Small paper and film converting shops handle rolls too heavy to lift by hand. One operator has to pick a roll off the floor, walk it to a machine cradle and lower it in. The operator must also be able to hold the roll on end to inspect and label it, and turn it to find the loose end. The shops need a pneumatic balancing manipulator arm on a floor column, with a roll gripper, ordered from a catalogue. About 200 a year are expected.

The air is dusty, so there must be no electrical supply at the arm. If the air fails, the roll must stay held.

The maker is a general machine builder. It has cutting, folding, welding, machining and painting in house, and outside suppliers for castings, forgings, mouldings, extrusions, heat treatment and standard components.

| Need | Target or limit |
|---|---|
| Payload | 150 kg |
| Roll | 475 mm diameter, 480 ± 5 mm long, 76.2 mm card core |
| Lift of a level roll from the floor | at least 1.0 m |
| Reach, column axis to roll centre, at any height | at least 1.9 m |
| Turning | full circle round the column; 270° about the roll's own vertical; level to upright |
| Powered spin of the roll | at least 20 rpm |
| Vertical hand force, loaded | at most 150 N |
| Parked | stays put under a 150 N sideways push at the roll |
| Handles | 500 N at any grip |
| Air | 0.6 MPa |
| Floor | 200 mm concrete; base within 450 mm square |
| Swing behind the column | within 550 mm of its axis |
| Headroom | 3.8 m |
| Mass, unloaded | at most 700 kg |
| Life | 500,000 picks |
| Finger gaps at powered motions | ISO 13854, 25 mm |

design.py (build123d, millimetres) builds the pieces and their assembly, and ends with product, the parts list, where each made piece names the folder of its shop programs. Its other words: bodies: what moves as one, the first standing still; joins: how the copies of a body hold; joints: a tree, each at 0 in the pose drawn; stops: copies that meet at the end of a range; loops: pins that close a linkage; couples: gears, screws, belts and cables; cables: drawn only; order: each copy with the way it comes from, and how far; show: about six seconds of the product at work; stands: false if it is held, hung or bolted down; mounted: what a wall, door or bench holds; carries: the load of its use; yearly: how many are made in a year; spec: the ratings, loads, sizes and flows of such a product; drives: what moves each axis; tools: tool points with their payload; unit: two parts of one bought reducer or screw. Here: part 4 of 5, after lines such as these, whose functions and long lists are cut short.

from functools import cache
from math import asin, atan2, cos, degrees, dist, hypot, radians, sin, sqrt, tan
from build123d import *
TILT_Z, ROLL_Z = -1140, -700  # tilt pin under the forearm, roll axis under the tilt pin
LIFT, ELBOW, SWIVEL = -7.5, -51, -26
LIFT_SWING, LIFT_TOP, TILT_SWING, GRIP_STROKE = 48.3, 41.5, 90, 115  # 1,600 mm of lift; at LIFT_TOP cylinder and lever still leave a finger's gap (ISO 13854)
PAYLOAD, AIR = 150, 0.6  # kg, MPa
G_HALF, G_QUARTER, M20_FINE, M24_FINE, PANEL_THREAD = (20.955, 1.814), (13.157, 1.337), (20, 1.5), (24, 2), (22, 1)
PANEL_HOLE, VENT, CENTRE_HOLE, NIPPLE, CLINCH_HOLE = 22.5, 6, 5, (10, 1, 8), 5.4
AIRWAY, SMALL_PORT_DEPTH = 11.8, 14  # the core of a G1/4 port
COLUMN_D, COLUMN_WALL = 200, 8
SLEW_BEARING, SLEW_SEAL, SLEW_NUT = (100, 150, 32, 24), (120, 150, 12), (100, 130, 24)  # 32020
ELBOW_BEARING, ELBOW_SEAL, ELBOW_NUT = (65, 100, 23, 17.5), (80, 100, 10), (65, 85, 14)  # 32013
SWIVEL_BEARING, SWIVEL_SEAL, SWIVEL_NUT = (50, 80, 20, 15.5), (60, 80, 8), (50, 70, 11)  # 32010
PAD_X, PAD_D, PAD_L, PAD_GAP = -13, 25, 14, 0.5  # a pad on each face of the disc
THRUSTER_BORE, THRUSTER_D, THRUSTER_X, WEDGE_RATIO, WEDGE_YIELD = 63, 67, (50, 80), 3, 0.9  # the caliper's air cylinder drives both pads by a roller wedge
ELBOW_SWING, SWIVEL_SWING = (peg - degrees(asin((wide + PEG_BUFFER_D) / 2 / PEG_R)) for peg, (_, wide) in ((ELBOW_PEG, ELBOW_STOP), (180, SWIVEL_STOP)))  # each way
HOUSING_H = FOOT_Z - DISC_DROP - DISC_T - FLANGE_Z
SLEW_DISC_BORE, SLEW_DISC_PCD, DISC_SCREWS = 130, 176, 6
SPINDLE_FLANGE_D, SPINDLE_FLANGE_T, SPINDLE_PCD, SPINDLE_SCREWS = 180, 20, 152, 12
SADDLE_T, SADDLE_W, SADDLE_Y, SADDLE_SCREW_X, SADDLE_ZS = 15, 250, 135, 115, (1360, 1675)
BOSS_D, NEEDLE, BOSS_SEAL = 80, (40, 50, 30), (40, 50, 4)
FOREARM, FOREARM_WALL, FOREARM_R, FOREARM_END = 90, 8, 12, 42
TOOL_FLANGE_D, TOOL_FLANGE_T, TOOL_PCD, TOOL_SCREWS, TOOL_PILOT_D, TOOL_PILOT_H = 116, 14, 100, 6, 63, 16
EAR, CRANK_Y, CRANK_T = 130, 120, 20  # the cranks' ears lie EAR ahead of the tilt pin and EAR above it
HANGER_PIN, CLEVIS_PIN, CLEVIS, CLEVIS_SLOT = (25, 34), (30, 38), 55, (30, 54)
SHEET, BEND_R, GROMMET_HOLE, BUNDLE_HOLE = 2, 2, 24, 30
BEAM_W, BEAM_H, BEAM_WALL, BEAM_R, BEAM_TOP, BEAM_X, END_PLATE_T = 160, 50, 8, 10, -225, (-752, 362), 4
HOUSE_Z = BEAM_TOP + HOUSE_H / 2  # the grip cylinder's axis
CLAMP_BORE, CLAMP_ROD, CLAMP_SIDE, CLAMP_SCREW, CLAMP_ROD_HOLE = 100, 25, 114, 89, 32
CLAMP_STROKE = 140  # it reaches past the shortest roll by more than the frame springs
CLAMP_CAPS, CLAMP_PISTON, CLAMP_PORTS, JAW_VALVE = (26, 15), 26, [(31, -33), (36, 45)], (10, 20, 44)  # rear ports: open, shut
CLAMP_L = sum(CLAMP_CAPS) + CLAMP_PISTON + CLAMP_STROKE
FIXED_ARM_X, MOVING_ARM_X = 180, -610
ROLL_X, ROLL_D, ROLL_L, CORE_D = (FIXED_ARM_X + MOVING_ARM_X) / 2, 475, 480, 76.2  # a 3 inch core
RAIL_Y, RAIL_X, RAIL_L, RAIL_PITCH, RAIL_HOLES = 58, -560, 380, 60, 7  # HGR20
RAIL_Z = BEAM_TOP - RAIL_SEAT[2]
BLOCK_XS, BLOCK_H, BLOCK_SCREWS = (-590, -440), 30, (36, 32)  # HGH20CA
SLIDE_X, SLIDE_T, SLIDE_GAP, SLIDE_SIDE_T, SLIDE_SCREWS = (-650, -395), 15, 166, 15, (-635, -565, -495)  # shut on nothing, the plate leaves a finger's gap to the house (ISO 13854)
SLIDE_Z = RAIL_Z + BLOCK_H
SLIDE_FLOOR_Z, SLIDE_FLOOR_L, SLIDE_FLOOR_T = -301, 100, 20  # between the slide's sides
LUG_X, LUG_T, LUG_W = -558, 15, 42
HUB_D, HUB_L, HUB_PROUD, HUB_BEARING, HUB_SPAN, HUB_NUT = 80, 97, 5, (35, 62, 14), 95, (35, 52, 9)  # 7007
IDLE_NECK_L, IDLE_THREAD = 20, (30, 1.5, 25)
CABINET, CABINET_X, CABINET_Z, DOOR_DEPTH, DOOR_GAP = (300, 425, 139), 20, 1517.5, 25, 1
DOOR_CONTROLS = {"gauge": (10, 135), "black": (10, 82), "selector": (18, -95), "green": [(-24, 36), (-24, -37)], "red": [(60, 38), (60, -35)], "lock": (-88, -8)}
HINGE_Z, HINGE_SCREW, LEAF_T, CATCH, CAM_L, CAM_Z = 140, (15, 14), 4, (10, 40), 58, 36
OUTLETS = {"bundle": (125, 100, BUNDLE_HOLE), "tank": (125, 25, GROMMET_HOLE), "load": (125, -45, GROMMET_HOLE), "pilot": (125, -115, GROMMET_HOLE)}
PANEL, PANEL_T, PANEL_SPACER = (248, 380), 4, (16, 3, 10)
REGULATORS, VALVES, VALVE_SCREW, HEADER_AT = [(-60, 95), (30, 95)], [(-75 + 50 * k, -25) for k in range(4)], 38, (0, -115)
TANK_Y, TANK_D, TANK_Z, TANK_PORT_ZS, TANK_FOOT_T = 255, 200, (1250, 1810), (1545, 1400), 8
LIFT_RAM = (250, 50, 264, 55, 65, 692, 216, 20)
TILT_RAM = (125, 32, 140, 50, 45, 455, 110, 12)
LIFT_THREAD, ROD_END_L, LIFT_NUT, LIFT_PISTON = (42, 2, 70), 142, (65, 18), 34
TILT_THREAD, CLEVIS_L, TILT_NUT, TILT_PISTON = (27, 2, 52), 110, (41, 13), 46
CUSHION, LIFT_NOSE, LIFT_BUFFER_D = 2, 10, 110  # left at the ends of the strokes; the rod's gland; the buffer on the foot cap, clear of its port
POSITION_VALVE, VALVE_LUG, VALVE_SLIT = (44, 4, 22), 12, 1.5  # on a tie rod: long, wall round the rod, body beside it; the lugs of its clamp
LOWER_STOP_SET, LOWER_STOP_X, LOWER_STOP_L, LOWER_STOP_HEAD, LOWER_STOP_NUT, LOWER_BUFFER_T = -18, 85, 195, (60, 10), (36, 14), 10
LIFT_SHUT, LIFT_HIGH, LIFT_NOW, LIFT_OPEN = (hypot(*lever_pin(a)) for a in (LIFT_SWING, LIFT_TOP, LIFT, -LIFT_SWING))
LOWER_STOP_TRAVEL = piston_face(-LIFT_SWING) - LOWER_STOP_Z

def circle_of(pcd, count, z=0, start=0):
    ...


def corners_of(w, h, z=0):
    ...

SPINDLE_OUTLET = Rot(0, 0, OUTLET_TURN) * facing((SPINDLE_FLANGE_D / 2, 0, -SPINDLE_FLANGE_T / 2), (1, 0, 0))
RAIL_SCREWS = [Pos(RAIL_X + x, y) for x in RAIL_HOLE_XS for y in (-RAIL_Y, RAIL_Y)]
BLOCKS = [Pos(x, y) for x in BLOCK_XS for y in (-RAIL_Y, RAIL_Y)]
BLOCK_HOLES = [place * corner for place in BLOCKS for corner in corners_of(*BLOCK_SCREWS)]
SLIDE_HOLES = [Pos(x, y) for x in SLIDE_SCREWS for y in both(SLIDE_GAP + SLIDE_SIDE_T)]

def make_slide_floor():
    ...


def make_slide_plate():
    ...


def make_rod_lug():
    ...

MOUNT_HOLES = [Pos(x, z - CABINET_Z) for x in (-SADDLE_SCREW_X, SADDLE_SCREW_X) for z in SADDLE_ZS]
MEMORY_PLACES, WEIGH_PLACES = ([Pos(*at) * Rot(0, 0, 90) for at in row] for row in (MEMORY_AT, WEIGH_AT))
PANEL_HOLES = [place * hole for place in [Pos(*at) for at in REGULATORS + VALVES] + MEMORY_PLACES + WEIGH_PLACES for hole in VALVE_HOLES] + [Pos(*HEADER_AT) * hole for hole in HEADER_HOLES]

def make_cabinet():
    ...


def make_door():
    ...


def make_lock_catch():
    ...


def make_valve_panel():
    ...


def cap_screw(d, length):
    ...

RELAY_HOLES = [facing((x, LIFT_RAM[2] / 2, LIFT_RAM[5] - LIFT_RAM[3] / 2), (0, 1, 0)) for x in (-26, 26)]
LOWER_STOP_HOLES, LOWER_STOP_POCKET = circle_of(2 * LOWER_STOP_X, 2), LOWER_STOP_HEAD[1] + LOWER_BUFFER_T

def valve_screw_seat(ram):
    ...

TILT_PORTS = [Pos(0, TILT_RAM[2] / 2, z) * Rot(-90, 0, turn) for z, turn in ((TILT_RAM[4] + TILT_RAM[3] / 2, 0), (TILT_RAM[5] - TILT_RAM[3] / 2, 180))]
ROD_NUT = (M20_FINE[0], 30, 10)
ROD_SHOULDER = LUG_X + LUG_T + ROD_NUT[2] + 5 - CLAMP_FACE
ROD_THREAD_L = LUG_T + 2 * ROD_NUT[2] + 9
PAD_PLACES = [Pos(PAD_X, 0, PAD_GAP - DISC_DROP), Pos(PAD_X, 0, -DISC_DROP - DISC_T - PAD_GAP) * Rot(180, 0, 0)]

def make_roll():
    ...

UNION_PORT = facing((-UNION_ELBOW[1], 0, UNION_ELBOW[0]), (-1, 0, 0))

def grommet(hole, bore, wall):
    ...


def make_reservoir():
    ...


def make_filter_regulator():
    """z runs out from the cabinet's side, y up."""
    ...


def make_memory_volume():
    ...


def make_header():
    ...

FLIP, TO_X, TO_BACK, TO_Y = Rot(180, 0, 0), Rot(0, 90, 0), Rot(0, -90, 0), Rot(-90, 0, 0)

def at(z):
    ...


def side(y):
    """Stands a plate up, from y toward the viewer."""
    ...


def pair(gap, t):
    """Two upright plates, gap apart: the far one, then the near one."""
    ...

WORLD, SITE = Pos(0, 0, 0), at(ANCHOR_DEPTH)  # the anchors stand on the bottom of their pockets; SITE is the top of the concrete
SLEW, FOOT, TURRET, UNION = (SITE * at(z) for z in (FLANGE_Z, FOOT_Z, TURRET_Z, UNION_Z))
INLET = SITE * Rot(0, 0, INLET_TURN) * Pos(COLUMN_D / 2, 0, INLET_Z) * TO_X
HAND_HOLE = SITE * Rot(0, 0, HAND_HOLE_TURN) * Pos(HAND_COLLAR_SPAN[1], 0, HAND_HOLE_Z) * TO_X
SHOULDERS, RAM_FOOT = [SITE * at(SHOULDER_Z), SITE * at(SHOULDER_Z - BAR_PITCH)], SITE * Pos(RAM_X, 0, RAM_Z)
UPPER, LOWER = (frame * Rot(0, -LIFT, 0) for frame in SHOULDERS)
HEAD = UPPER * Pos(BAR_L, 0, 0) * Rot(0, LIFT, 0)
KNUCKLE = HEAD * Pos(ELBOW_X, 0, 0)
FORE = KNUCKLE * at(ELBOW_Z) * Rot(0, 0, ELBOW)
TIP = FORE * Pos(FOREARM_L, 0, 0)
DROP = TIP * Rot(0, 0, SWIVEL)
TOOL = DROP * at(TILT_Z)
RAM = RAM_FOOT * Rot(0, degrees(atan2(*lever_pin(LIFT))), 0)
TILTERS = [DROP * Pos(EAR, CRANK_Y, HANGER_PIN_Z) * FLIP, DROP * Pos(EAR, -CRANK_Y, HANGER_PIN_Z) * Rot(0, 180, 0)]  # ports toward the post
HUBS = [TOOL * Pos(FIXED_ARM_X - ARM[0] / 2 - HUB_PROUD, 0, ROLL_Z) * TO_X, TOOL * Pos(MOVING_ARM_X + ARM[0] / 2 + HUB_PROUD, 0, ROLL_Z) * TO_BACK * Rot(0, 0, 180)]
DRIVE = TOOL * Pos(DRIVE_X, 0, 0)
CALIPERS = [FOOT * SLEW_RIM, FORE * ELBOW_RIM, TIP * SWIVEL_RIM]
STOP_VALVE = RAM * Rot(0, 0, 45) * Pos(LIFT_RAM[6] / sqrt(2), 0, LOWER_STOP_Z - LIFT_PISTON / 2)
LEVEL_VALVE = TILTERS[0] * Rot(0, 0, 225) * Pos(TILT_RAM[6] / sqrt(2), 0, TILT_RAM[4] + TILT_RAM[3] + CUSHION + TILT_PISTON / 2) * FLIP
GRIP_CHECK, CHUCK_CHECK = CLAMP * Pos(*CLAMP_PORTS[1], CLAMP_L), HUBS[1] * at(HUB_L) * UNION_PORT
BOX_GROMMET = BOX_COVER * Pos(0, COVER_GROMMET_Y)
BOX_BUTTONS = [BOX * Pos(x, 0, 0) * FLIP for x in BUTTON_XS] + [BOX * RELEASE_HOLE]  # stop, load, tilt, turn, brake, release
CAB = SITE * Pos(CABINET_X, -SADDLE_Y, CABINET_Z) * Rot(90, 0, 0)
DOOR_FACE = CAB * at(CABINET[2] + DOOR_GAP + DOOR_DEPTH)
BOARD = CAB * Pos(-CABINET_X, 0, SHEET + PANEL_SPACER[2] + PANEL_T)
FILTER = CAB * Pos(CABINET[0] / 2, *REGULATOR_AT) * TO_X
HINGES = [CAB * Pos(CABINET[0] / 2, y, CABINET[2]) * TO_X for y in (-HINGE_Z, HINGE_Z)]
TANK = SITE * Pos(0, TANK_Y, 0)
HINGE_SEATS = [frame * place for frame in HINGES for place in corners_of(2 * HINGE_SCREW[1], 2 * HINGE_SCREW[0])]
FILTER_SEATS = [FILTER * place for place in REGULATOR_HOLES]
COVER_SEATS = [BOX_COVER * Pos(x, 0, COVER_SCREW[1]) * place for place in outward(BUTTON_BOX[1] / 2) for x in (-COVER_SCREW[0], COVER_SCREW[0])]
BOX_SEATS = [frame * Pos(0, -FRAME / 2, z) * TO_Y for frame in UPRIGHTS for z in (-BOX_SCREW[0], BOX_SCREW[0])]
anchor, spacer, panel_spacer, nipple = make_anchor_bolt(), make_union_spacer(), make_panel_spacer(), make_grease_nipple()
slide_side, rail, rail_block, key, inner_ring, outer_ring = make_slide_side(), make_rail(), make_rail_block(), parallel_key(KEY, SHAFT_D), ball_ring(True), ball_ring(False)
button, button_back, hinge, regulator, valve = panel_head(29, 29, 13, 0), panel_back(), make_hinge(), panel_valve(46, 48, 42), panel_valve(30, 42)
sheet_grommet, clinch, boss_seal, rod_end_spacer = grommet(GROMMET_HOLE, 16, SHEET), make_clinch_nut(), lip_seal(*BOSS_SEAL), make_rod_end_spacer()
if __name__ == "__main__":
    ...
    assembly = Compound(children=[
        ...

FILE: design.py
        *[TOOL * Pos(RAIL_X, y, RAIL_Z) * rail for y in (-RAIL_Y, RAIL_Y)],  # Rail
        *[TOOL * at(RAIL_Z + 9) * place * cap_screw(5, 16) for place in RAIL_SCREWS],  # Rail screw
        *[TOOL * at(RAIL_Z) * place * rail_block for place in BLOCKS],  # Rail block
        TOOL * at(SLIDE_Z) * make_slide_plate(),  # Slide plate-1
        *[TOOL * at(SLIDE_Z + SLIDE_T) * place * cap_screw(5, 20) for place in BLOCK_HOLES],  # Block screw
        TOOL * Pos(LUG_X + LUG_T, 0, HOUSE_Z) * TO_BACK * make_rod_lug(),  # Rod lug-1
        *[TOOL * place * slide_side for place in pair(SLIDE_GAP, SLIDE_SIDE_T)],  # Slide side
        *[TOOL * at(SLIDE_Z + SLIDE_T) * place * cap_screw(8, 30) for place in SLIDE_HOLES],  # Slide screw
        TOOL * Pos(MOVING_ARM_X, 0, SLIDE_FLOOR_Z) * make_slide_floor(),  # Slide floor-1
        TOOL * Pos(ROLL_X, 0, ROLL_Z) * TO_X * make_roll(),  # Roll-1
        CAB * make_cabinet(),  # Cabinet-1
        CAB * Pos(SHEET + (CATCH[0] - CABINET[0]) / 2, DOOR_CONTROLS["lock"][1] + CATCH[1] / 2, CABINET[2] + DOOR_GAP + DOOR_DEPTH - SHEET - CAM_Z + CATCH[0] / 2) * side(0) * make_lock_catch(),  # Lock catch-1
        DOOR_FACE * Rot(0, 180, 0) * make_door(),  # Door-1
        *[frame * hinge for frame in HINGES],  # Door hinge
        *[place * at(LEAF_T) * cap_screw(4, 10) for place in HINGE_SEATS],  # Hinge screw
        *[place * at(-SHEET) * FLIP * clinch for place in HINGE_SEATS + FILTER_SEATS + COVER_SEATS + BOX_SEATS],  # Clinch nut
        BOARD * at(-PANEL_T) * make_valve_panel(),  # Valve panel-1
        *[BOARD * place * at(-PANEL_T - PANEL_SPACER[2]) * panel_spacer for place in MOUNT_HOLES],  # Panel spacer
        *[BOARD * place * cap_screw(8, 30) for place in MOUNT_HOLES],  # Cabinet screw
        *[BOARD * Pos(*p) * regulator for p in REGULATORS],  # Precision regulator
        BOARD * Pos(*VALVES[0]) * valve,  # Sensing valve-1
        BOARD * Pos(*VALVES[1]) * valve,  # Shuttle valve-1
        BOARD * Pos(*VALVES[2]) * valve,  # Load valve-1
        BOARD * Pos(*VALVES[3]) * valve,  # Brake valve-1
        BOARD * Pos(*HEADER_AT) * make_header(),  # Header-1
        BOARD * MEMORY_PLACES[0] * valve,  # Memory valve-1
        BOARD * MEMORY_PLACES[1] * make_memory_volume(),  # Memory volume-1
        BOARD * WEIGH_PLACES[0] * valve,  # Shuttle valve-2
        BOARD * WEIGH_PLACES[1] * valve,  # Inverting valve-1
        *[BOARD * place * at(4) * cap_screw(4, 10) for place in PANEL_HOLES],  # Valve screw
        FILTER * make_filter_regulator(),  # Filter regulator-1
        *[place * at(LEAF_T) * cap_screw(4, 10) for place in FILTER_SEATS],  # Filter screw
        *[CAB * Pos(*OUTLETS[name][:2]) * FLIP * sheet_grommet for name in ("tank", "load", "pilot")],  # Grommet
        *[place * FLIP * grommet(BUNDLE_HOLE, 22, SHEET) for place in (CAB * Pos(*OUTLETS["bundle"][:2]), BOX_GROMMET)],  # Bundle grommet
        TANK * make_reservoir(),  # Reservoir-1
        *[SITE * Pos(x, SADDLE_Y + TANK_FOOT_T, z) * TO_Y * cap_screw(8, 20) for x in (-SADDLE_SCREW_X, SADDLE_SCREW_X) for z in SADDLE_ZS],  # Reservoir screw
    ])


# ---- The product
ORANGE, GREY, BLACK, BRIGHT = "#e67a22 paint", "#a9abad paint", "#16181d paint", "zinc steel"
S235, S355, DC01, ALU = "mild steel S235", "structural steel S355", "steel DC01", "aluminium 6061-T6"
C45, CRMO, MNCR = "steel C45", "alloy steel 42CrMo4", "case-hardening steel 16MnCr5"
X, Y, Z, BACK, NEAR, DOWN = (1, 0, 0), (0, 1, 0), (0, 0, 1), (-1, 0, 0), (0, -1, 0), (0, 0, -1)


def spot(frame, x=0, y=0, z=0):
    return [round(v, 3) for v in (frame * Pos(x, y, z)).position]


def way(frame, direction):
    return [round(v, 6) for v in (frame * Pos(*direction)).position - frame.position]


def n(name, first, last=None):
    """Copies of a piece: the first so many, or from first to last."""
    return [f"{name}-{k}" for k in (range(first, last + 1) if last else range(1, first + 1))]


def one(*names):
    return [f"{name}-1" for name in names]


def made(material, finish, *names):
    return {name: {"folder": name.lower().replace(" ", "_"), "material": material, "finish": finish} for name in names}


def bought(what, finish, grams, *threads, material="steel", **more):
    return {"bought": what, "finish": finish, "material": material, "grams": grams, **({"threads": list(threads)} if threads else {}), **more}


def thread(size, z0, z1, male=False, place=WORLD):
    return {"male": male, "d": size[0], "pitch": size[1], "from": spot(place, z=z0), "to": spot(place, z=z1)}


def joined(how, first, *others):
    return [[first, other, how] for other in others]


def each(how, firsts, others):
    return [[a, b, how] for a, b in zip(firsts, others)]


def put(copies, frame=WORLD, direction=Z, travel=60):
    return {"put": [copies] if isinstance(copies, str) else copies, "from": way(frame, direction), "travel": travel}


def led(copies, frame, *moves):
    return {"put": [copies] if isinstance(copies, str) else copies, "path": [way(frame, move) for move in moves]}


def first(*copies):
    return {"put": list(copies)}


def group(name, *steps):
    return {"group": name, "steps": list(steps)}


def hinge_joint(name, on, moves, frame, axis, swing=None, **more):
    return {"name": name, "type": "hinge", "on": on, "moves": moves, "at": spot(frame), "axis": way(frame, axis), **({"range": [round(a, 2) for a in swing]} if swing else {}), **more}


def slide_joint(name, on, moves, frame, axis, stroke, **more):
    return {"name": name, "type": "slide", "on": on, "moves": moves, "at": spot(frame), "axis": way(frame, axis), "range": [round(s, 2) for s in stroke], **more}


def hose(d, *runs, finish="black rubber"):
    """Each run is a body, a frame and its points (place, heading)."""
    return {"d": d, "finish": finish, "through": [[body, spot(frame, *point), way(frame, tuple(Vector(heading).normalized()))] for body, frame, *points in runs for point, heading in points]}


def tube(d, *runs):
    return hose(d, *runs, finish="#2a62b8 plastic")


def tie_threads(ram, male, *zs):
    """The tie rods screw into both caps."""
    places = [WORLD] if male else corners_of(ram[6], ram[6])
    return [thread((ram[7], {12: 1.75, 20: 2.5}[ram[7]]), z, z + ram[3], male, place) for z in zs for place in places]


def push(bore, rod=0):
    """A piston's force in newtons."""
    return AIR * 3.1416 / 4 * (bore**2 - rod**2)


def pivot(number, frame, pin, length):
    """A pin goes in from the near side, its keeper and screw on the far side."""
    return [put(pin, frame, NEAR, length + 20), put(f"Keeper-{number}", frame, Y, 20), put(f"Keeper screw with thread lock-{number}", frame, Y, 30)]


BOSS_PARTS = ("Needle bearing", "Boss seal", "Boss shim", "Thrust washer")


def in_bosses(k):
    return [f"{name}-{k + i}" for name in BOSS_PARTS for i in (0, 1, 4, 5)]


def needles(k):
    return [put([f"{name}-{k + i}", f"{name}-{k + i + 4}"], direction=direction) for name in BOSS_PARTS for i, direction in enumerate((Y, NEAR))]


def taper(joint, k, travel):
    """The lower bearing is 1, the upper 2."""
    return put([f"{joint} bearing cup-{k}", f"{joint} bearing cone-{k}"], direction=(DOWN, Z)[k - 1], travel=travel)


def backed_taper(joint, k, travel):
    return [*(put(f"{joint} {name}-{k}", direction=(DOWN, Z)[k - 1], travel=travel) for name in ("circlip", "backing ring")), taper(joint, k, travel)]


def stop_peg(k, joint, copy=1):
    return [put(f"Stop peg-{k}"), put(f"{joint} peg screw-{copy}", direction=DOWN, travel=25), put(f"{joint} peg buffer-{copy}", travel=25)]


def chuck_bearings(k):
    return [put([f"{name}-{2 * k + i}" for name in names], HUBS[k], direction, 30) for i, direction in ((1, DOWN), (2, Z)) for names in (["Hub circlip"], ["Hub bearing outer ring", "Hub bearing inner ring"])]


def brake(k):
    frame = CALIPERS[k - 1]
    return [put([f"Brake caliper-{k}", *n("Brake piston", 2 * k - 1, 2 * k)], frame, X, 60), put(n("Caliper screw", 2 * k - 1, 2 * k), frame, DOWN, 80)]


def tilt_case(k):
    return [f"Tilt cylinder-{k}", f"Tilt cylinder foot cap-{k}", f"Tilt cylinder head cap-{k}", *n("Tilt cylinder tie rod", 4 * k - 3, 4 * k)] + one("Level valve") * (k == 1)


LIFT_CASE = one("Lift cylinder", "Lift cylinder foot cap", "Lift cylinder head cap", "Stop valve") + n("Lift cylinder tie rod", 4)
LIFT_UNIT = "low-friction tie-rod air cylinder, bore 250, rod 50, stroke 483, with a 29 mm buffer on the foot cap, two buffered stroke screws, sealing locknuts and a magnetic position valve"
TILT_UNIT = "tie-rod air cylinder, bore 125, rod 32, stroke 264, for magnetic position valves"
GRIP_UNIT = f"compact air cylinder, bore 100, rod 25, stroke {CLAMP_STROKE}, extended rod, both ports at the rear, with magnetic position valve"
BRAKE_UNIT = "air disc brake caliper, thruster cylinder of bore 63, stroke 10, roller wedge 3:1, sintered pads, released by spring"
BRAKE_FORCE = round(push(THRUSTER_BORE) * WEDGE_RATIO * WEDGE_YIELD, -2)  # it holds 530, 370 and 320 N m at slew, elbow and swivel
PADS = [(f"{axis} {face} brake", body, k, 2 * k + i + 1) for k, (axis, body) in enumerate((("slew", "turret"), ("elbow", "forearm"), ("swivel", "forearm"))) for i, face in enumerate(("upper", "lower"))]
MOTOR_UNIT, GEAR_UNIT = "reversible vane air gear motor 0.15 kW, 20 N m at 60 rpm", "right-angle spiral bevel gearbox 2:1, hollow output 25"
RAIL_UNIT, SLEW_UNION, CHUCK_UNION = "profile rail HGR20 with blocks HGH20CA", "rotary air union G1/2, flanged", "rotary air union G1/4, flanged, with elbow"
LIFT_CAPS, TILT_CAPS = ((ram[4], ram[5] - ram[3]) for ram in (LIFT_RAM, TILT_RAM))
BUTTON_NECK, BUTTON_NUT = thread(PANEL_THREAD, 0, -14, True), thread(PANEL_THREAD, 0, -15)
SCREWS = {"Flange screw": "M16x40", "Hand hole screw": "M5x12", "Union plate screw": "M6x55", "Union screw": "M6x12", "Bracket screw": "M12x40", "Caliper screw": "M8x70",
          "Keeper screw with thread lock": "M10x20", "Relay screw": "M8x35", "Elbow peg screw": "M12x25", "Swivel peg screw": "M12x25", "Clip screw": "M6x40", "Swivel cap screw": "M6x16",
          "Button box screw": "M4x50", "Button cover screw": "M4x8", "Island screw": "M4x16", "Position valve screw": "M4x12", "Crank screw": "M10x35", "Manifold screw": "M6x45", "House cover screw": "M6x25",
          "Grip cylinder screw": "M10x30", "Hub plate screw": "M8x20", "Motor screw": "M6x20", "Rail screw": "M5x16", "Block screw": "M5x20", "Slide screw": "M8x30",
          "Hinge screw": "M4x10", "Cabinet screw": "M8x30", "Valve screw": "M4x10", "Filter screw": "M4x10", "Reservoir screw": "M8x20"}
VALVE_NAMES = one("Load valve", "Sensing valve", "Brake valve", "Header", "Memory valve", "Memory volume", "Inverting valve") + n("Shuttle valve", 2) + n("Precision regulator", 2)
CABINET_NUTS, DOOR_NUTS = n("Clinch nut", 3, 4) + n("Clinch nut", 7, 12), n("Clinch nut", 2) + n("Clinch nut", 5, 6)
BOX_HEADS = one("Handle stop button", "Brake selector") + n("Selector", 3)
DOOR_HEADS = ["Black button-2", "Brake selector-2"] + n("Green indicator", 2) + n("Red stop button", 2) + one("Pressure gauge", "Door lock")

PIECES = {
    **made(S235, ORANGE, "Base plate", "Gusset", "Column flange", "Hand hole cover", "Turret tube", "Top plate", "Back web", "Top tie", "Saddle", "Caliper shelf",
           "Post flange", "Upper post", "Step plate", "Lower post", "Hanger channel", "Hanger web", "Hanger arm", "Stop cheek", "Frame stem", "Frame cross bar", "Frame side bar", "Upright",
           "Grip bar", "Deck plate", "House side", "House front", "House cover", "Beam cap", "Beam end plate", "Chin plate", "Jaw cap", "Hub plate", "Slide side", "Slide floor"),
    **made(S355, ORANGE, "Column tube", "Column neck", "Hand hole collar", "Tube neck", "Stop plate", "Slew housing", "Foot plate", "Foot rib", "Cheek", "Upper bar", "Lower bar", "Shoulder boss", "Head boss", "Lever plate", "Bar doubler", "Head plate",
           "Upper head pad", "Lower head pad", "Elbow housing", "Elbow sleeve", "Forearm tube", "Swivel housing", "Forearm strap", "Elbow stop", "Swivel stop", "Tilt sleeve", "Beam", "Fixed jaw", "Moving jaw", "Hub"),
    **made(S355, "#7d838a paint", "Cylinder bracket"),
    **made(S355, "#3a3a38 paint", "Slide plate", "Rod lug"),
    **made(S355, "#a85f24 paint", "Slew disc"),
    **made(S355, BRIGHT, "Elbow disc", "Swivel disc"),
    **made(CRMO, "blackened steel", "Slew spindle", "Elbow spindle", "Swivel spindle", "Lever pin", "Tilt pin", "Hanger pin", "Clevis pin"),
    **made(MNCR, "blackened steel", "Shoulder pin", "Head pin"),
    **made(C45, BRIGHT, "Drive chuck", "Idle spindle", "Drive shaft", "Stop peg"),
    **made(C45, "blackened steel", "Elbow ring", "Elbow backing ring", "Swivel backing ring"),
    **made(S235, BRIGHT, "Keeper", "Union plate", "Union spacer", "Rod end spacer", "Valve panel", "Panel spacer"),
    **made(DC01, GREY, "Cabinet", "Door", "Button box", "Button cover"),
    **made(S235, GREY, "Lock catch"),
    **made(ALU, "#e4e4de paint", "Bell crank"),
    **made(ALU, "#3a3a38 paint", "Swivel cap"),
    **{name: {"bought": f"ISO4762 {size}"} for name, size in SCREWS.items()},
    "Slew disc screw": {"bought": "ISO10642 M8x20"}, "Elbow disc screw": {"bought": "ISO10642 M6x20"},
    "Tool flange screw": {"bought": "ISO4017 M8x40"}, "Spindle screw": {"bought": "ISO4017 M12x35"},
    "Level screw": {"bought": "ISO4017 M12x35"}, "Level nut": {"bought": "ISO4032 M12"},
    "Anchor washer": {"bought": "ISO7089 M16"}, "Anchor nut": {"bought": "ISO7040 M16", "finish": "blackened steel"}, "Clinch nut": {"bought": "CLINCH M4"},
    "Anchor bolt": bought("foundation bolt GB/T 799 M16x200", BRIGHT, 390, thread((16, 2), 50, 0, True)),
    **{f"{joint} bearing {part}": bought(f"tapered roller bearing {number}", "steel", round(grams * share))
       for joint, number, grams in (("Slew", 32020, 1900), ("Elbow", 32013, 630), ("Swivel", 32010, 370)) for part, share in (("cup", 0.35), ("cone", 0.65))},
    **{f"{joint} seal": bought(f"lip seal {b}x{d}x{w}", "black rubber", grams, material="rubber NBR") for joint, (b, d, w), grams in (("Slew", SLEW_SEAL, 110), ("Elbow", ELBOW_SEAL, 45), ("Swivel", SWIVEL_SEAL, 25), ("Boss", BOSS_SEAL, 5))},
    "Elbow end cap": bought("pressed steel hub cap 100", BRIGHT, 190),
    "Slew locknut": bought("self-locking bearing nut GUK 20, M100x2, nylon insert", "steel", 850, thread((100, 2), 0, SLEW_NUT[2])),
    "Elbow locknut": bought("bearing locknut KM 13, M65x2", "steel", 240, thread((65, 2), 0, ELBOW_NUT[2])),
    "Swivel locknut": bought("bearing locknut KM 10, M50x1.5", "steel", 140, thread((50, 1.5), 0, SWIVEL_NUT[2])),
    "Hub locknut": bought("self-locking bearing nut KMK 7, M35x1.5", "steel", 70, thread((35, 1.5), 0, HUB_NUT[2])),
    "Grease nipple": bought("grease nipple DIN 71412 A M10x1", BRIGHT, 7, thread(NIPPLE, 0, -5.5, True)),
    "Elbow tab washer": bought("tab washer MB 13", "steel", 30), "Swivel tab washer": bought("tab washer MB 10", "steel", 16),
    **{name: bought(f"circlip {size}", "blackened steel", grams, material="spring steel", flexible=True) for name, size, grams in (
        ("Elbow circlip", "DIN 472 100x3", 42), ("Swivel circlip", "DIN 472 80x2.5", 22), ("Hub circlip", "DIN 472 62x2", 11),
        ("Hanger circlip", "DIN 471 25x1.2", 2), ("Clevis circlip", "DIN 471 30x1.5", 3))},
    "Needle bearing": bought("needle roller bearing NK 40/30, greased", "steel", 125),
    "Thrust washer": bought("bronze thrust washer 40x66x3", "bronze", 56, material="phosphor bronze"), "Boss shim": bought("shim ring DIN 988 52x65x1", "steel", 9),
    "Tilt bush": bought("flanged sintered bronze bush 30x38x30", "bronze", 105, material="sintered bronze"),
    "Ear bush": bought("sintered bronze bush 30x36x20", "bronze", 42, material="sintered bronze"),
    **{f"Hub bearing {part} ring": bought("angular contact ball bearing 7007-B-2RS", "steel", grams) for part, grams in (("outer", 100), ("inner", 55))},
    "Rail": bought(RAIL_UNIT, "steel", 840),
    "Rail block": bought(RAIL_UNIT, "steel", 300, *(thread((5, 0.8), 0, -7, place=p) for p in corners_of(*BLOCK_SCREWS, BLOCK_H))),
    "Key": bought("parallel key DIN 6885 A 8x7x18", "steel", 7), "Core key": bought("parallel key DIN 6885 A 8x7x25", "steel", 10),
    "Lift cylinder": bought(LIFT_UNIT, "#9aa0ab paint", 5700, material=ALU), "Lift cylinder foot cap": bought(LIFT_UNIT, BLACK, 9500, *tie_threads(LIFT_RAM, False, LIFT_CAPS[0]), material=ALU),
    "Lift cylinder head cap": bought(LIFT_UNIT, BLACK, 8500, *(thread((8, 1.25), 0, -18, place=p) for p in RELAY_HOLES), *tie_threads(LIFT_RAM, False, LIFT_CAPS[1]),
                                     *(thread(M24_FINE, LIFT_CAPS[1] + LOWER_STOP_POCKET, LIFT_RAM[5], place=p) for p in LOWER_STOP_HOLES), material=ALU),
    "Lower stop screw": bought(LIFT_UNIT, "blackened steel", 900, thread(M24_FINE, LOWER_STOP_HEAD[1], LOWER_STOP_HEAD[1] + LOWER_STOP_L, True)),
    "Lower stop nut": bought(LIFT_UNIT, "blackened steel", 70, thread(M24_FINE, 0, LOWER_STOP_NUT[1])),
    "Lower buffer": bought(LIFT_UNIT, "black plastic", 34, material="TPU"),  # 92 Shore A, bonded to its screw
    **{name: bought(unit, BLACK, grams, thread((4, 0.7), -5 - VALVE_SLIT / 2, -14, place=valve_screw_seat(ram)), material=ALU)
       for name, unit, ram, grams in (("Stop valve", LIFT_UNIT, LIFT_RAM, 170), ("Level valve", TILT_UNIT, TILT_RAM, 90))},
    "Lift cylinder tie rod": bought(LIFT_UNIT, "chrome", 1540, *tie_threads(LIFT_RAM, True, *LIFT_CAPS)),
    "Lift piston rod": bought(LIFT_UNIT, "chrome", 13500, thread(LIFT_THREAD, -ROD_END_L - LIFT_NUT[1] - 2, LIFT_THREAD[2] - ROD_END_L - LIFT_NUT[1] - 2, True)),
    "Lift rod nut": bought("piston rod nut M42x2", BRIGHT, 310, thread(LIFT_THREAD, 0, LIFT_NUT[1])),
    "Rod end": bought("spherical rod end ISO 8139 M42x2, bore 40", BRIGHT, 2400, thread(LIFT_THREAD, -ROD_END_L, 60 - ROD_END_L)),
    "Tilt cylinder": bought(TILT_UNIT, "#9aa0ab paint", 1700, material=ALU), "Tilt cylinder foot cap": bought(TILT_UNIT, BLACK, 2200, thread(G_QUARTER, 0, -SMALL_PORT_DEPTH, place=TILT_PORTS[0]), *tie_threads(TILT_RAM, False, TILT_CAPS[0]), material=ALU),
    "Tilt cylinder head cap": bought(TILT_UNIT, BLACK, 1900, thread(G_QUARTER, 0, -SMALL_PORT_DEPTH, place=TILT_PORTS[1]), *tie_threads(TILT_RAM, False, TILT_CAPS[1]), material=ALU),
    "Tilt cylinder tie rod": bought(TILT_UNIT, "chrome", 360, *tie_threads(TILT_RAM, True, *TILT_CAPS)),
    "Tilt piston rod": bought(TILT_UNIT, "chrome", 3700, thread(TILT_THREAD, -CLEVIS_L - TILT_NUT[1] - 3, TILT_THREAD[2] - CLEVIS_L - TILT_NUT[1] - 3, True)),
    **{name: bought(what, finish, grams, thread(G_QUARTER, 0, -10, True), material="brass CW617N") for name, what, finish, grams in (
        ("Tilt check valve", "pilot-operated banjo check valve G1/4, tubes 8 and 4", BRIGHT, 90), ("Tilt banjo", "double banjo fitting G1/4, tubes 8 and 4", BRIGHT, 70),
        ("Grip check valve", "pilot-operated check valve G1/4, tubes 6 and 4", BRIGHT, 90), ("Chuck check valve", "pilot-operated check valve G1/4, tubes 8 and 4", BLACK, 90))},
    "Tilt rod nut": bought("piston rod nut M27x2", BRIGHT, 90, thread(TILT_THREAD, 0, TILT_NUT[1])),
    "Clevis": bought("rod clevis M27x2, pin 30", BRIGHT, 1500, thread(TILT_THREAD, -CLEVIS_L, -CLEVIS_SLOT[1])),
    "Grip cylinder": bought(GRIP_UNIT, "aluminium", 3100, *(thread((10, 1.5), 0, 20, place=p) for p in corners_of(CLAMP_SCREW, CLAMP_SCREW)),
                            thread(G_QUARTER, 0, -SMALL_PORT_DEPTH, place=Pos(*CLAMP_PORTS[1], CLAMP_L)), material=ALU),
    "Grip piston rod": bought(GRIP_UNIT, "chrome", 1900, thread(M20_FINE, ROD_SHOULDER, ROD_SHOULDER - ROD_THREAD_L, True)),
    "Jaw valve": bought(GRIP_UNIT, "black plastic", 15, material="PA6"),
    "Grip rod nut": bought("piston rod nut M20x1.5", BRIGHT, 35, thread(M20_FINE, 0, ROD_NUT[2])),
    "Brake caliper": bought(BRAKE_UNIT, "#6f777e paint", 1100, material=ALU), "Brake piston": bought(BRAKE_UNIT, "blackened steel", 50),
    **{f"{joint} peg buffer": bought("polyurethane buffer sleeve 20x40x19, 92 Shore A", "black plastic", 22, material="TPU") for joint in ("Elbow", "Swivel")},
    "Lift buffer": bought(LIFT_UNIT, "black plastic", 330, material="TPU"),  # 92 Shore A, bonded to the foot cap
    "Air motor": bought(MOTOR_UNIT, "#33363a paint", 5200), "Air motor shaft": bought(MOTOR_UNIT, "steel", 540),
    "Gearbox": bought(GEAR_UNIT, "#2c4468 paint", 3600), "Gearbox output": bought(GEAR_UNIT, "steel", 700), "Gearbox input": bought(GEAR_UNIT, "steel", 450),
    "Coupling": bought("jaw coupling with clamp hubs, keyed bores 25", BLACK, 600, material=ALU),
    "Air chuck": bought("air-expanding core chuck 3 inch, M30x1.5", BRIGHT, 2400, thread(IDLE_THREAD, 0, IDLE_THREAD[2] + 3)),
    "Slew union": bought(SLEW_UNION, "aluminium", 360, material=ALU), "Slew union rotor": bought(SLEW_UNION, "steel", 110, thread(G_HALF, 0, -12, True)),
    "Chuck union": bought(CHUCK_UNION, "#34377a paint", 900, thread(G_QUARTER, 0, -SMALL_PORT_DEPTH, place=UNION_PORT), material=ALU), "Chuck union rotor": bought(CHUCK_UNION, "steel", 45, thread(G_QUARTER, 0, -12, True)),
    "Air inlet": bought("bulkhead air coupling M20x1.5, tube 12", "brass", 85, thread(M20_FINE, 0, -24, True), material="brass CW617N"),
    "Spindle fitting": bought("round push-in fitting G1/4, tube 12", "brass", 25, thread(G_QUARTER, 0, -10, True), material="brass CW617N"),
    "Spindle plug": bought("hexagon socket plug G1/2, coated with sealant", BRIGHT, 20, thread(G_HALF, 0, -9, True)),
    "Filter regulator": bought("filter regulator G1/2 with gauge and shut-off, 1 MPa", BLACK, 850, material=ALU),
    "Reservoir": bought("air receiver 15 litres, 1 MPa, with safety valve and drain", GREY, 10000),
    "Relay valve": bought("pilot-operated relay regulator G1/2 with blocking valve, overspeed valve and silencer", "#d9dadb paint", 2300, material=ALU),
    "Precision regulator": bought("precision air regulator G1/4, 0.01 to 0.8 MPa", "aluminium", 300, material=ALU),
    "Memory valve": bought("2/2 air-piloted seat valve G1/8, normally shut", "aluminium", 130, material=ALU), "Memory volume": bought("air volume 0.05 litre, G1/8", "aluminium", 90, material=ALU),
    "Load valve": bought("3/3 air-piloted valve G1/8, closed centre, with a throttle each way", "aluminium", 160, material=ALU), "Shuttle valve": bought("shuttle valve G1/8", "aluminium", 110, material=ALU),
    "Sensing valve": bought("pressure sequence valve G1/8, adjustable", "aluminium", 160, material=ALU),
    **{name: bought("3/2 air-piloted valve G1/8, normally open", "aluminium", 130, material=ALU) for name in ("Brake valve", "Inverting valve")},
    "Header": bought("air header G3/8 with non-return valve", "aluminium", 380, material=ALU),
    "Valve island": bought("island of four air-piloted 5/2 and 5/3 valves with throttles, twin outlets for the tilt", "aluminium", 1100, material=ALU),
    "Manifold": bought("air manifold block G1/4, two passages", "aluminium", 250, material=ALU),
    "Black button": bought("head of an air push button valve, 22 mm", "black plastic", 20, BUTTON_NECK, material="PA6"),
    "Green indicator": bought("air indicator head 22 mm", "#2f6b45 plastic", 20, BUTTON_NECK, material="PA6"),
    "Red stop button": bought("latching stop button head 22 mm", "#7d1c24 plastic", 20, BUTTON_NECK, material="PA6"),
    "Handle stop button": bought("latching mushroom stop head 22 mm", "#7d1c24 plastic", 30, BUTTON_NECK, material="PA6"),
    "Selector": bought("selector head 22 mm, three positions, sprung to the middle", "black plastic", 20, BUTTON_NECK, material="PA6"),
    "Brake selector": bought("selector head 22 mm, two positions, latching", "black plastic", 28, BUTTON_NECK, material="PA6"),
    "Pressure gauge": bought("panel pressure gauge 0 to 1 MPa", "black plastic", 70, BUTTON_NECK, material="PA6"),
    "Button valve": bought("panel nut M22x1 with 3/2 valve, tube 4", "black plastic", 35, BUTTON_NUT, material="PA6"),
    "Door lock": bought("cabinet lock escutcheon", "#55585b paint", 90, BUTTON_NECK, material="zinc"), "Lock cam": bought("cabinet lock nut with cam", BRIGHT, 70, BUTTON_NUT, material="zinc"),
    "Door hinge": bought("cabinet hinge 42x48", GREY, 55, material="zinc"),
    "Hose clip half": bought("half of a pipe clamp DIN 3015, 20 mm", "#7b8187 plastic", 15, material="PP"),
    "Hand grip": bought("rubber hand grip 16x24x137", "black rubber", 45, material="rubber EPDM"),
    "Tube plug": bought("tube plug 40x40x4", "#e67a22 plastic", 10, material="LDPE"),
    **{name: bought(f"rubber grommet {size}", "black rubber", 6, material="rubber EPDM") for name, size in (("Grommet", "24x16x2"), ("Bundle grommet", "30x22x2"), ("House grommet", "24x21x15"))},
    "Roll": bought("paper roll 475 x 480 on a 3 inch core", "#a4a5ae paint", 58000, material="card", prop=True),
}

BODIES = {
    "column": one("Base plate"),
    "turret": one("Slew spindle", "Slew locknut", "Spindle plug", "Spindle fitting", "Slew union rotor", "Foot plate", "Turret tube", "Top plate", "Back web", "Top tie", "Brake caliper",
                  "Cabinet", "Lock catch", "Door", "Valve panel", "Filter regulator", "Bundle grommet", "Reservoir", "Lock cam")
    + n("Slew bearing cone", 2) + n("Spindle screw", SPINDLE_SCREWS) + n("Foot rib", 2) + n("Cheek", 2) + n("Saddle", 4) + n("Cylinder bracket", 2) + n("Bracket screw", 4) + n("Caliper screw", 2)
    + one("Tube neck") + n("Shoulder pin", 2) + ["Head pin-3"] + [f"{name}-{k}" for name in ("Keeper", "Keeper screw with thread lock") for k in (1, 2, 5)]
    + DOOR_HEADS + n("Button valve", 7, 13) + n("Door hinge", 2) + n("Hinge screw", 8) + n("Panel spacer", 4) + n("Cabinet screw", 4) + VALVE_NAMES + n("Valve screw", len(PANEL_HOLES))
    + n("Filter screw", 4) + n("Clinch nut", 12) + n("Grommet", 3) + n("Reservoir screw", 4),
    "upper bar": one("Upper bar", "Shoulder boss", "Head boss", "Lever pin") + n("Lever plate", 2) + n("Bar doubler", 2) + in_bosses(1) + ["Grease nipple-4", "Grease nipple-6"]
    + n("Rod end spacer", 2) + ["Keeper-6", "Keeper screw with thread lock-6"] + n("Hose clip half", 4) + n("Clip screw", 4),
    "lower bar": ["Lower bar-1", "Shoulder boss-2", "Head boss-2"] + n("Bar doubler", 3, 6) + in_bosses(3) + ["Grease nipple-5", "Grease nipple-7"],
    "lift cylinder": LIFT_CASE + one("Relay valve", "Lift buffer", "Position valve screw") + n("Relay screw", 2),
    **{f"lower stop {k}": [f"Lower stop screw-{k}", f"Lower stop nut-{k}", f"Lower buffer-{k}"] for k in (1, 2)},
    "lift rod": one("Lift piston rod", "Lift rod nut", "Rod end"),
    "head": one("Elbow housing", "Elbow seal", "Elbow end cap", "Elbow disc") + n("Head plate", 2) + n("Upper head pad", 2) + n("Lower head pad", 2) + n("Head pin", 2) + n("Keeper", 3, 4)
    + n("Keeper screw with thread lock", 3, 4) + n("Elbow circlip", 2) + n("Elbow backing ring", 2) + n("Elbow bearing cup", 2) + n("Elbow disc screw", DISC_SCREWS) + n("Stop peg", 2) + n("Elbow peg buffer", 2) + n("Elbow peg screw", 2) + ["Grease nipple-2"],
    "forearm": one("Forearm tube", "Elbow spindle", "Elbow ring", "Elbow tab washer", "Elbow locknut", "Elbow sleeve", "Swivel housing", "Forearm strap", "Caliper shelf", "Swivel seal", "Swivel cap") + n("Elbow bearing cone", 2)
    + one("Elbow stop", "Swivel stop") + n("Hose clip half", 5, 8) + n("Clip screw", 5, 8) + n("Swivel circlip", 2) + n("Swivel backing ring", 2) + n("Swivel bearing cup", 2) + n("Swivel cap screw", 4) + n("Brake caliper", 2, 3) + n("Caliper screw", 3, 6)
    + ["Grease nipple-3"],

    "post": one("Lower post", "Swivel spindle", "Swivel tab washer", "Swivel locknut", "Swivel disc", "Post flange", "Upper post", "Step plate", "Hanger channel", "Tilt sleeve", "Stop plate", "Level screw", "Level nut",
                "Frame stem", "Frame cross bar", "Button box", "Button cover", "Valve island")
    + n("Swivel bearing cone", 2) + n("Tool flange screw", TOOL_SCREWS) + one("Swivel peg buffer", "Swivel peg screw") + ["Stop peg-3", "Bundle grommet-2"] + n("Hanger arm", 2) + n("Hanger web", 4) + n("Tilt bush", 2)
    + n("Stop cheek", 2) + n("Frame side bar", 2) + n("Upright", 2) + n("Grip bar", 6) + n("Hand grip", 6) + n("Tube plug", 6) + n("Button box screw", 4) + n("Button cover screw", 4)
    + BOX_HEADS + one("Black button") + n("Button valve", len(BOX_BUTTONS)) + n("Island screw", 2) + n("Hanger pin", 2) + n("Hanger circlip", 2) + n("Clinch nut", 13, 20) + n("Hose clip half", 9, 10) + n("Clip screw", 9, 10),
    **{f"{name} tilt cylinder": tilt_case(k) + [f"Tilt check valve-{k}", f"Tilt banjo-{k}"] + ["Position valve screw-2"] * (k == 1) for k, name in ((1, "far"), (2, "near"))},
    **{f"{name} tilt rod": [f"Tilt piston rod-{k}", f"Tilt rod nut-{k}", f"Clevis-{k}", f"Clevis pin-{k}", f"Clevis circlip-{k}"] for k, name in ((1, "far"), (2, "near"))},
    "gripper": one("Beam", "Tilt pin", "Deck plate", "Manifold", "House front", "House cover", "House grommet", "Grip cylinder", "Jaw valve", "Beam cap", "Beam end plate", "Fixed jaw", "Jaw cap", "Hub",
                   "Hub plate", "Gearbox", "Air motor", "Grip check valve")
    + ["Keeper-7", "Keeper screw with thread lock-7"] + n("Bell crank", 2) + n("Ear bush", 2) + n("Crank screw", 6) + n("Manifold screw", 2) + n("House side", 2) + n("House cover screw", 4)
    + n("Grip cylinder screw", 4) + n("Chin plate", 2) + n("Hub circlip", 2) + n("Hub bearing outer ring", 2) + n("Hub plate screw", 4) + n("Motor screw", 4) + n("Rail", 2) + n("Rail screw", len(RAIL_SCREWS)),
    "jaw": one("Moving jaw", "Grip piston rod", "Slide plate", "Rod lug", "Slide floor", "Chuck union", "Chuck check valve") + ["Jaw cap-2", "Hub-2", "Hub plate-2"] + n("Grip rod nut", 2)
    + n("Hub circlip", 3, 4) + n("Hub bearing outer ring", 3, 4) + n("Hub plate screw", 5, 8) + n("Rail block", 4) + n("Block screw", 16) + n("Slide side", 2) + n("Slide screw", 6),
    "drive chuck": one("Drive chuck", "Hub locknut", "Key", "Gearbox output", "Roll") + n("Core key", 2) + n("Hub bearing inner ring", 2),
    "idle chuck": one("Idle spindle", "Air chuck", "Chuck union rotor") + ["Hub locknut-2"] + n("Hub bearing inner ring", 3, 4),
    "drive shaft": one("Drive shaft", "Gearbox input", "Coupling", "Air motor shaft") + n("Key", 2, 3),
    **{f"{name} piston": [f"Brake piston-{piston}"] for name, _, _, piston in PADS},
}

# Welds are MAG fillets. The necks and the forearm's elbow end are welded through; the necks' bevels are ground by hand
# Pipe threads and the air chuck's thread are sealed and locked with anaerobic sealant, and the tube plugs grip by ribs
JOINS = [
    *joined("weld", "Column tube-1", "Base plate-1", "Column neck-1", *n("Gusset", 4)), *joined("weld", "Column neck-1", "Column flange-1", "Hand hole collar-1"), *joined("weld", "Base plate-1", *n("Gusset", 4)),
    *joined("weld", "Turret tube-1", "Tube neck-1", "Top plate-1", *n("Saddle", 4)), *joined("weld", "Tube neck-1", "Foot plate-1", *n("Foot rib", 2)), *joined("weld", "Foot plate-1", *n("Foot rib", 2)),
    *joined("weld", "Top plate-1", *n("Cheek", 2), "Back web-1"), *joined("weld", "Back web-1", *n("Cheek", 2)), *joined("weld", "Top tie-1", *n("Cheek", 2)),
    *joined("weld", "Upper bar-1", "Shoulder boss-1", "Head boss-1", *n("Lever plate", 2), *n("Bar doubler", 2)), *joined("weld", "Shoulder boss-1", *n("Lever plate", 2)),
    *joined("weld", "Lower bar-1", "Shoulder boss-2", "Head boss-2", *n("Bar doubler", 3, 6)),
    *each("weld", n("Bar doubler", 6), [boss for boss in ("Head boss-1", "Head boss-2", "Shoulder boss-2") for _ in range(2)]),
    *joined("weld", "Elbow housing-1", *n("Head plate", 2)), *each("weld", 2 * n("Head plate", 2), n("Upper head pad", 2) + n("Lower head pad", 2)),
    *joined("weld", "Forearm tube-1", "Elbow sleeve-1", "Swivel housing-1", "Forearm strap-1", "Elbow stop-1"), *joined("weld", "Swivel housing-1", "Forearm strap-1", "Caliper shelf-1"),
    ["Caliper shelf-1", "Swivel stop-1", "weld"],
    *joined("weld", "Upper post-1", "Post flange-1", "Step plate-1"), *joined("weld", "Lower post-1", "Step plate-1", "Tilt sleeve-1", "Frame stem-1", *n("Hanger arm", 2), *n("Stop cheek", 2)),
    *joined("weld", "Hanger channel-1", *n("Hanger arm", 2), *n("Hanger web", 4)), *joined("weld", "Stop plate-1", *n("Stop cheek", 2)),
    *joined("weld", "Frame cross bar-1", "Frame stem-1", *n("Frame side bar", 2)), *each("weld", n("Frame side bar", 2), n("Upright", 2)),
    *joined("weld", "Upright-1", *n("Grip bar", 3)), *joined("weld", "Upright-2", *n("Grip bar", 4, 6)),
    *joined("weld", "Beam-1", "Beam cap-1", "Beam end plate-1", "Fixed jaw-1", "House front-1", *n("Chin plate", 2), *n("House side", 2)),
    *joined("weld", "House front-1", *n("House side", 2)), *joined("weld", "Deck plate-1", "House front-1", *n("House side", 2)),
    *joined("weld", "Fixed jaw-1", "Jaw cap-1", "Hub-1", "Hub plate-1", *n("Chin plate", 2)), *joined("weld", "Moving jaw-1", "Jaw cap-2", "Hub-2", "Hub plate-2", "Slide floor-1"),
    *joined("weld", "Slide floor-1", *n("Slide side", 2)), ["Slide plate-1", "Rod lug-1", "weld"], ["Cabinet-1", "Lock catch-1", "weld"],
    *each("press", n("Needle bearing", 8) + n("Boss seal", 8), 2 * [boss for boss in (*n("Shoulder boss", 2), *n("Head boss", 2)) for _ in range(2)]),
    *joined("press", "Cabinet-1", *CABINET_NUTS), *joined("press", "Door-1", *DOOR_NUTS), *joined("press", "Button box-1", *n("Clinch nut", 13, 20)),
    *joined("press", "Slew housing-1", "Slew seal-1", *n("Slew bearing cup", 2)), *joined("press", "Elbow housing-1", "Elbow seal-1", "Elbow end cap-1", *n("Elbow bearing cup", 2)),
    *joined("press", "Swivel housing-1", "Swivel seal-1", *n("Swivel bearing cup", 2)), ["Elbow sleeve-1", "Elbow spindle-1", "press"],
    *joined("press", "Tilt sleeve-1", *n("Tilt bush", 2)), *each("press", n("Ear bush", 2), n("Bell crank", 2)),
    *joined("press", "Hub-1", *n("Hub bearing outer ring", 2)), *joined("press", "Hub-2", *n("Hub bearing outer ring", 3, 4)),
    *each("press", n("Hand grip", 6), n("Grip bar", 6)), *each("press", n("Tube plug", 6), n("Upright", 2) * 2 + n("Frame side bar", 2)),
    *each("press", n("Elbow peg buffer", 2) + one("Swivel peg buffer"), n("Stop peg", 3)), *joined("press", "Drive chuck-1", *n("Core key", 2)),
    *each("snap", n("Grommet", 3) + n("Bundle grommet", 2) + one("House grommet"), one("Cabinet", "Cabinet", "Cabinet", "Cabinet", "Button cover", "House cover")),
    *joined("clamp", "Coupling-1", "Gearbox input-1", "Drive shaft-1"), *each("clamp", one("Stop valve", "Level valve"), ["Lift cylinder tie rod-4", "Tilt cylinder tie rod-1"]),
    *each("glue", n("Lower buffer", 2) + one("Lift buffer"), n("Lower stop screw", 2) + one("Lift cylinder foot cap")),
]

# The ranges are the arm's: the lift has all of its range with the lower stop screwed back
LIFT_RANGE = (-LIFT_SWING - LIFT, LIFT_TOP - LIFT)
LOWER_STOP_TURN = round(360 * LOWER_STOP_TRAVEL / M24_FINE[1])
JOINTS = [
    hinge_joint("slew", "column", "turret", SLEW * at(HOUSING_H / 2), Z, holds_by="hand"),
    hinge_joint("lift", "turret", "upper bar", SHOULDERS[0], NEAR, LIFT_RANGE, after={f"lower stop {k}": LOWER_STOP_TURN for k in (1, 2)}),
    hinge_joint("lower bar pivot", "turret", "lower bar", SHOULDERS[1], NEAR),
    hinge_joint("head pivot", "upper bar", "head", HEAD, NEAR),
    hinge_joint("lift cylinder pivot", "turret", "lift cylinder", RAM, NEAR),
    slide_joint("lift stroke", "lift cylinder", "lift rod", RAM * at(LIFT_RAM[5]), Z, (LIFT_HIGH - LIFT_NOW - CUSHION, LIFT_OPEN - LIFT_NOW + CUSHION)),
    *[{**hinge_joint(f"lower stop {k}", "lift cylinder", f"lower stop {k}", RAM * at(LIFT_RAM[5]) * place, Z, (0, LOWER_STOP_TURN), holds_by=[f"Lower stop nut-{k}", "Lift cylinder head cap-1"]), "type": "screw", "pitch": M24_FINE[1]}
      for k, place in enumerate(LOWER_STOP_HOLES, 1)],
    hinge_joint("elbow", "head", "forearm", KNUCKLE, Z, (-ELBOW_SWING - ELBOW, ELBOW_SWING - ELBOW), holds_by="hand"),
    hinge_joint("swivel", "forearm", "post", TIP * at(FOREARM / 2), Z, (-SWIVEL_SWING - SWIVEL, SWIVEL_SWING - SWIVEL), holds_by="hand"),
    hinge_joint("tilt", "post", "gripper", TOOL, Y, (0, TILT_SWING)),
    *[hinge_joint(f"{name} tilt cylinder pivot", "post", f"{name} tilt cylinder", frame, Y) for name, frame in zip(("far", "near"), TILTERS)],
    *[slide_joint(f"{name} tilt stroke", f"{name} tilt cylinder", f"{name} tilt rod", frame * at(TILT_RAM[5]), Z, (-CUSHION, 2 * EAR + CUSHION)) for name, frame in zip(("far", "near"), TILTERS)],
    slide_joint("grip", "gripper", "jaw", TOOL * Pos(sum(BLOCK_XS) / 2, 0, SLIDE_Z), BACK, (0, GRIP_STROKE)),
    hinge_joint("roll turn", "gripper", "drive chuck", HUBS[0] * at(HUB_SPAN / 2), Z),
    hinge_joint("idle chuck", "jaw", "idle chuck", HUBS[1] * at(HUB_SPAN / 2), Z),
    hinge_joint("drive shaft", "gripper", "drive shaft", DRIVE * at(BEAM_TOP), Z),
    *[slide_joint(name, body, f"{name} piston", CALIPERS[k] * PAD_PLACES[(piston - 1) % 2] * at(PAD_L / 2), DOWN, (0, PAD_GAP)) for name, body, k, piston in PADS],
]

SIDES = ((1, Y, NEAR), (2, NEAR, Y))
# Column neck, turret foot, fork, upper post, lower post, beam and jaws are machined as short weldments, which fit the mill, and are then welded up on jigs and painted.
# The screws of the cylinder brackets and bell cranks are tightened once their pin is through. The slew bearings are set on the bench and the column's hose
# is plugged in through the hand hole, where union and locknut are also serviced; a spanner reaches the spindle screws from the side, over the slew disc.
# The base is shimmed plumb and grouted, and the elbow spindle is chilled and shrunk in
ORDER = [
    group("column neck", first("Column neck-1"), put("Hand hole collar-1", HAND_HOLE), put("Column flange-1")),
    group("column", first("Base plate-1"), put("Column tube-1"), *(put(name, place, X) for name, place in zip(n("Gusset", 4), circle_of(COLUMN_D, 4, start=45))), put("@column neck"), put("Air inlet-1", INLET)),
    group("turret foot", first("Foot plate-1"), put("Tube neck-1"), put(n("Foot rib", 2), travel=80)),
    group("fork", first("Top plate-1"), put(n("Cheek", 2)), put("Back web-1", direction=BACK), put("Top tie-1")),
    group("turret", first("Turret tube-1"), put("@turret foot", direction=DOWN), put(n("Saddle", 2), direction=Y), put(n("Saddle", 3, 4), direction=NEAR), put("@fork")),
    group("slew housing", first("Slew housing-1"), taper("Slew", 2, 60), put("Slew seal-1"), put("Slew disc-1"), put(n("Slew disc screw", DISC_SCREWS), travel=30)),
    group("slew unit", first("Slew spindle-1"), put("Spindle plug-1"), put("@turret"), put(n("Spindle screw", SPINDLE_SCREWS), direction=DOWN), put("Spindle fitting-1", SPINDLE_OUTLET),
          put("@slew housing", direction=DOWN, travel=260), taper("Slew", 1, 70), put("Slew locknut-1", direction=DOWN),
          put(n("Union spacer", 2), direction=DOWN), put("Union plate-1", direction=DOWN), put(n("Union plate screw", 2), direction=DOWN),
          put(one("Slew union", "Slew union rotor"), direction=DOWN), put(n("Union screw", 2), direction=DOWN)),
    group("upper bar", first("Upper bar-1"), put("Shoulder boss-1", UPPER, BACK), put("Head boss-1", UPPER, X), put(["Lever plate-1", "Bar doubler-2"], direction=Y), put(["Lever plate-2", "Bar doubler-1"], direction=NEAR),
          *needles(1), put(["Grease nipple-4", "Grease nipple-6"], UPPER, DOWN, 20)),
    group("lower bar", first("Lower bar-1"), put("Shoulder boss-2", LOWER, BACK), put("Head boss-2", LOWER, X), put(["Bar doubler-4", "Bar doubler-5"], direction=Y), put(["Bar doubler-3", "Bar doubler-6"], direction=NEAR),
          *needles(3), put(["Grease nipple-5", "Grease nipple-7"], LOWER, Z, 20)),
    group("head", first("Elbow housing-1"), *(step for k, out, _ in SIDES for step in (put(f"Head plate-{k}", direction=out), put([f"Upper head pad-{k}", f"Lower head pad-{k}"], direction=out))),
          *backed_taper("Elbow", 2, 70), put("Elbow ring-1"),
          put("Elbow seal-1"), put("Elbow disc-1"), put(n("Elbow disc screw", DISC_SCREWS), travel=30), *stop_peg(1, "Elbow"), *stop_peg(2, "Elbow", 2)),
    group("lift cylinder", first(*LIFT_CASE, "Lift piston rod-1", *n("Lower stop screw", 2), *n("Lower stop nut", 2), *n("Lower buffer", 2), "Lift buffer-1"), put("Lift rod nut-1", RAM, Z, 80),
          put("Rod end-1", RAM), put("Relay valve-1", RAM, Y), put(n("Relay screw", 2), RAM, Y), put("Position valve screw-1", STOP_VALVE, X, 20)),
    group("forearm", first("Forearm tube-1"), put("Elbow sleeve-1", FORE, BACK), put("Swivel housing-1", FORE, X), put("Forearm strap-1"), put("Caliper shelf-1", FORE, X), put(one("Elbow stop", "Swivel stop"), direction=DOWN),
          put("Elbow spindle-1", direction=DOWN, travel=130), *backed_taper("Swivel", 1, 50), put("Swivel seal-1", direction=DOWN)),
    group("level screw", first("Level screw-1"), put("Level nut-1", DROP, X, 30)),
    group("hanger", first("Hanger channel-1"), put(n("Hanger web", 4), direction=DOWN, travel=80)),
    group("upper post", first("Upper post-1"), put("Post flange-1")),
    group("post", first("Lower post-1"), put("Tilt sleeve-1", DROP, Y, 170), put("Step plate-1"), put("@upper post"), put(["Hanger arm-1", "Stop cheek-1"], DROP, Y), put(["Hanger arm-2", "Stop cheek-2"], DROP, NEAR),
          put("@hanger", DROP, X), put("Stop plate-1", DROP, BACK), put("Frame stem-1", DROP, X), put("Frame cross bar-1", DROP, X), put(n("Frame side bar", 2), direction=DOWN), put(n("Upright", 2), DROP, X),
          put(n("Grip bar", 3), DROP, Y), put(n("Grip bar", 4, 6), DROP, NEAR), put("Tilt bush-1", DROP, Y), put("Tilt bush-2", DROP, NEAR), put("@level screw", DROP, BACK),
          put("Swivel disc-1"), put("Swivel spindle-1"), put(n("Tool flange screw", TOOL_SCREWS)), *stop_peg(3, "Swivel"),
          put(n("Hand grip", 3), DROP, Y, 150), put(n("Hand grip", 4, 6), DROP, NEAR, 150), put(n("Tube plug", 2), travel=20),
          put(n("Tube plug", 3, 4), direction=DOWN, travel=20), put(n("Tube plug", 5, 6), DROP, BACK, 20), put("Valve island-1", DROP, Y), put(n("Island screw", 2), DROP, Y)),
    *[group(f"tilt cylinder {k}", first(*tilt_case(k), f"Tilt piston rod-{k}"), put(f"Tilt rod nut-{k}", direction=DOWN), put(f"Clevis-{k}", direction=DOWN),
            *[put("Position valve screw-2", LEVEL_VALVE, X, 20)] * (k == 1)) for k in (1, 2)],
    group("slide plate", first("Slide plate-1"), put("Rod lug-1")),
    group("jaw", first("Moving jaw-1"), put("Jaw cap-2", direction=DOWN), put("Hub-2", TOOL, X, 110), put("Hub plate-2", TOOL, BACK), put("Slide floor-1"), put("Slide side-1", TOOL, Y), put("Slide side-2", TOOL, NEAR),
          *chuck_bearings(1), put("Idle spindle-1", TOOL, X, 110), put("Hub locknut-2", TOOL, BACK, 20), put("Air chuck-1", TOOL, X), put(one("Chuck union", "Chuck union rotor"), TOOL, BACK),
          put(n("Hub plate screw", 5, 8), TOOL, BACK), put("Chuck check valve-1", CHUCK_CHECK, Z, 20)),
    group("grip cylinder", first(*one("Grip cylinder", "Grip piston rod", "Jaw valve")), put("Grip check valve-1", GRIP_CHECK, Z, 20)),
    group("drive shaft", first("Drive shaft-1"), put(n("Key", 2, 3), TOOL, X, 15)),
    group("drive chuck", first("Drive chuck-1"), put("Core key-1", HUBS[0], X, 15), put("Core key-2", HUBS[0], BACK, 15)),
    group("fixed jaw", first("Fixed jaw-1"), put("Jaw cap-1", direction=DOWN), put("Hub-1", TOOL, BACK, 110), put("Hub plate-1", TOOL, X)),
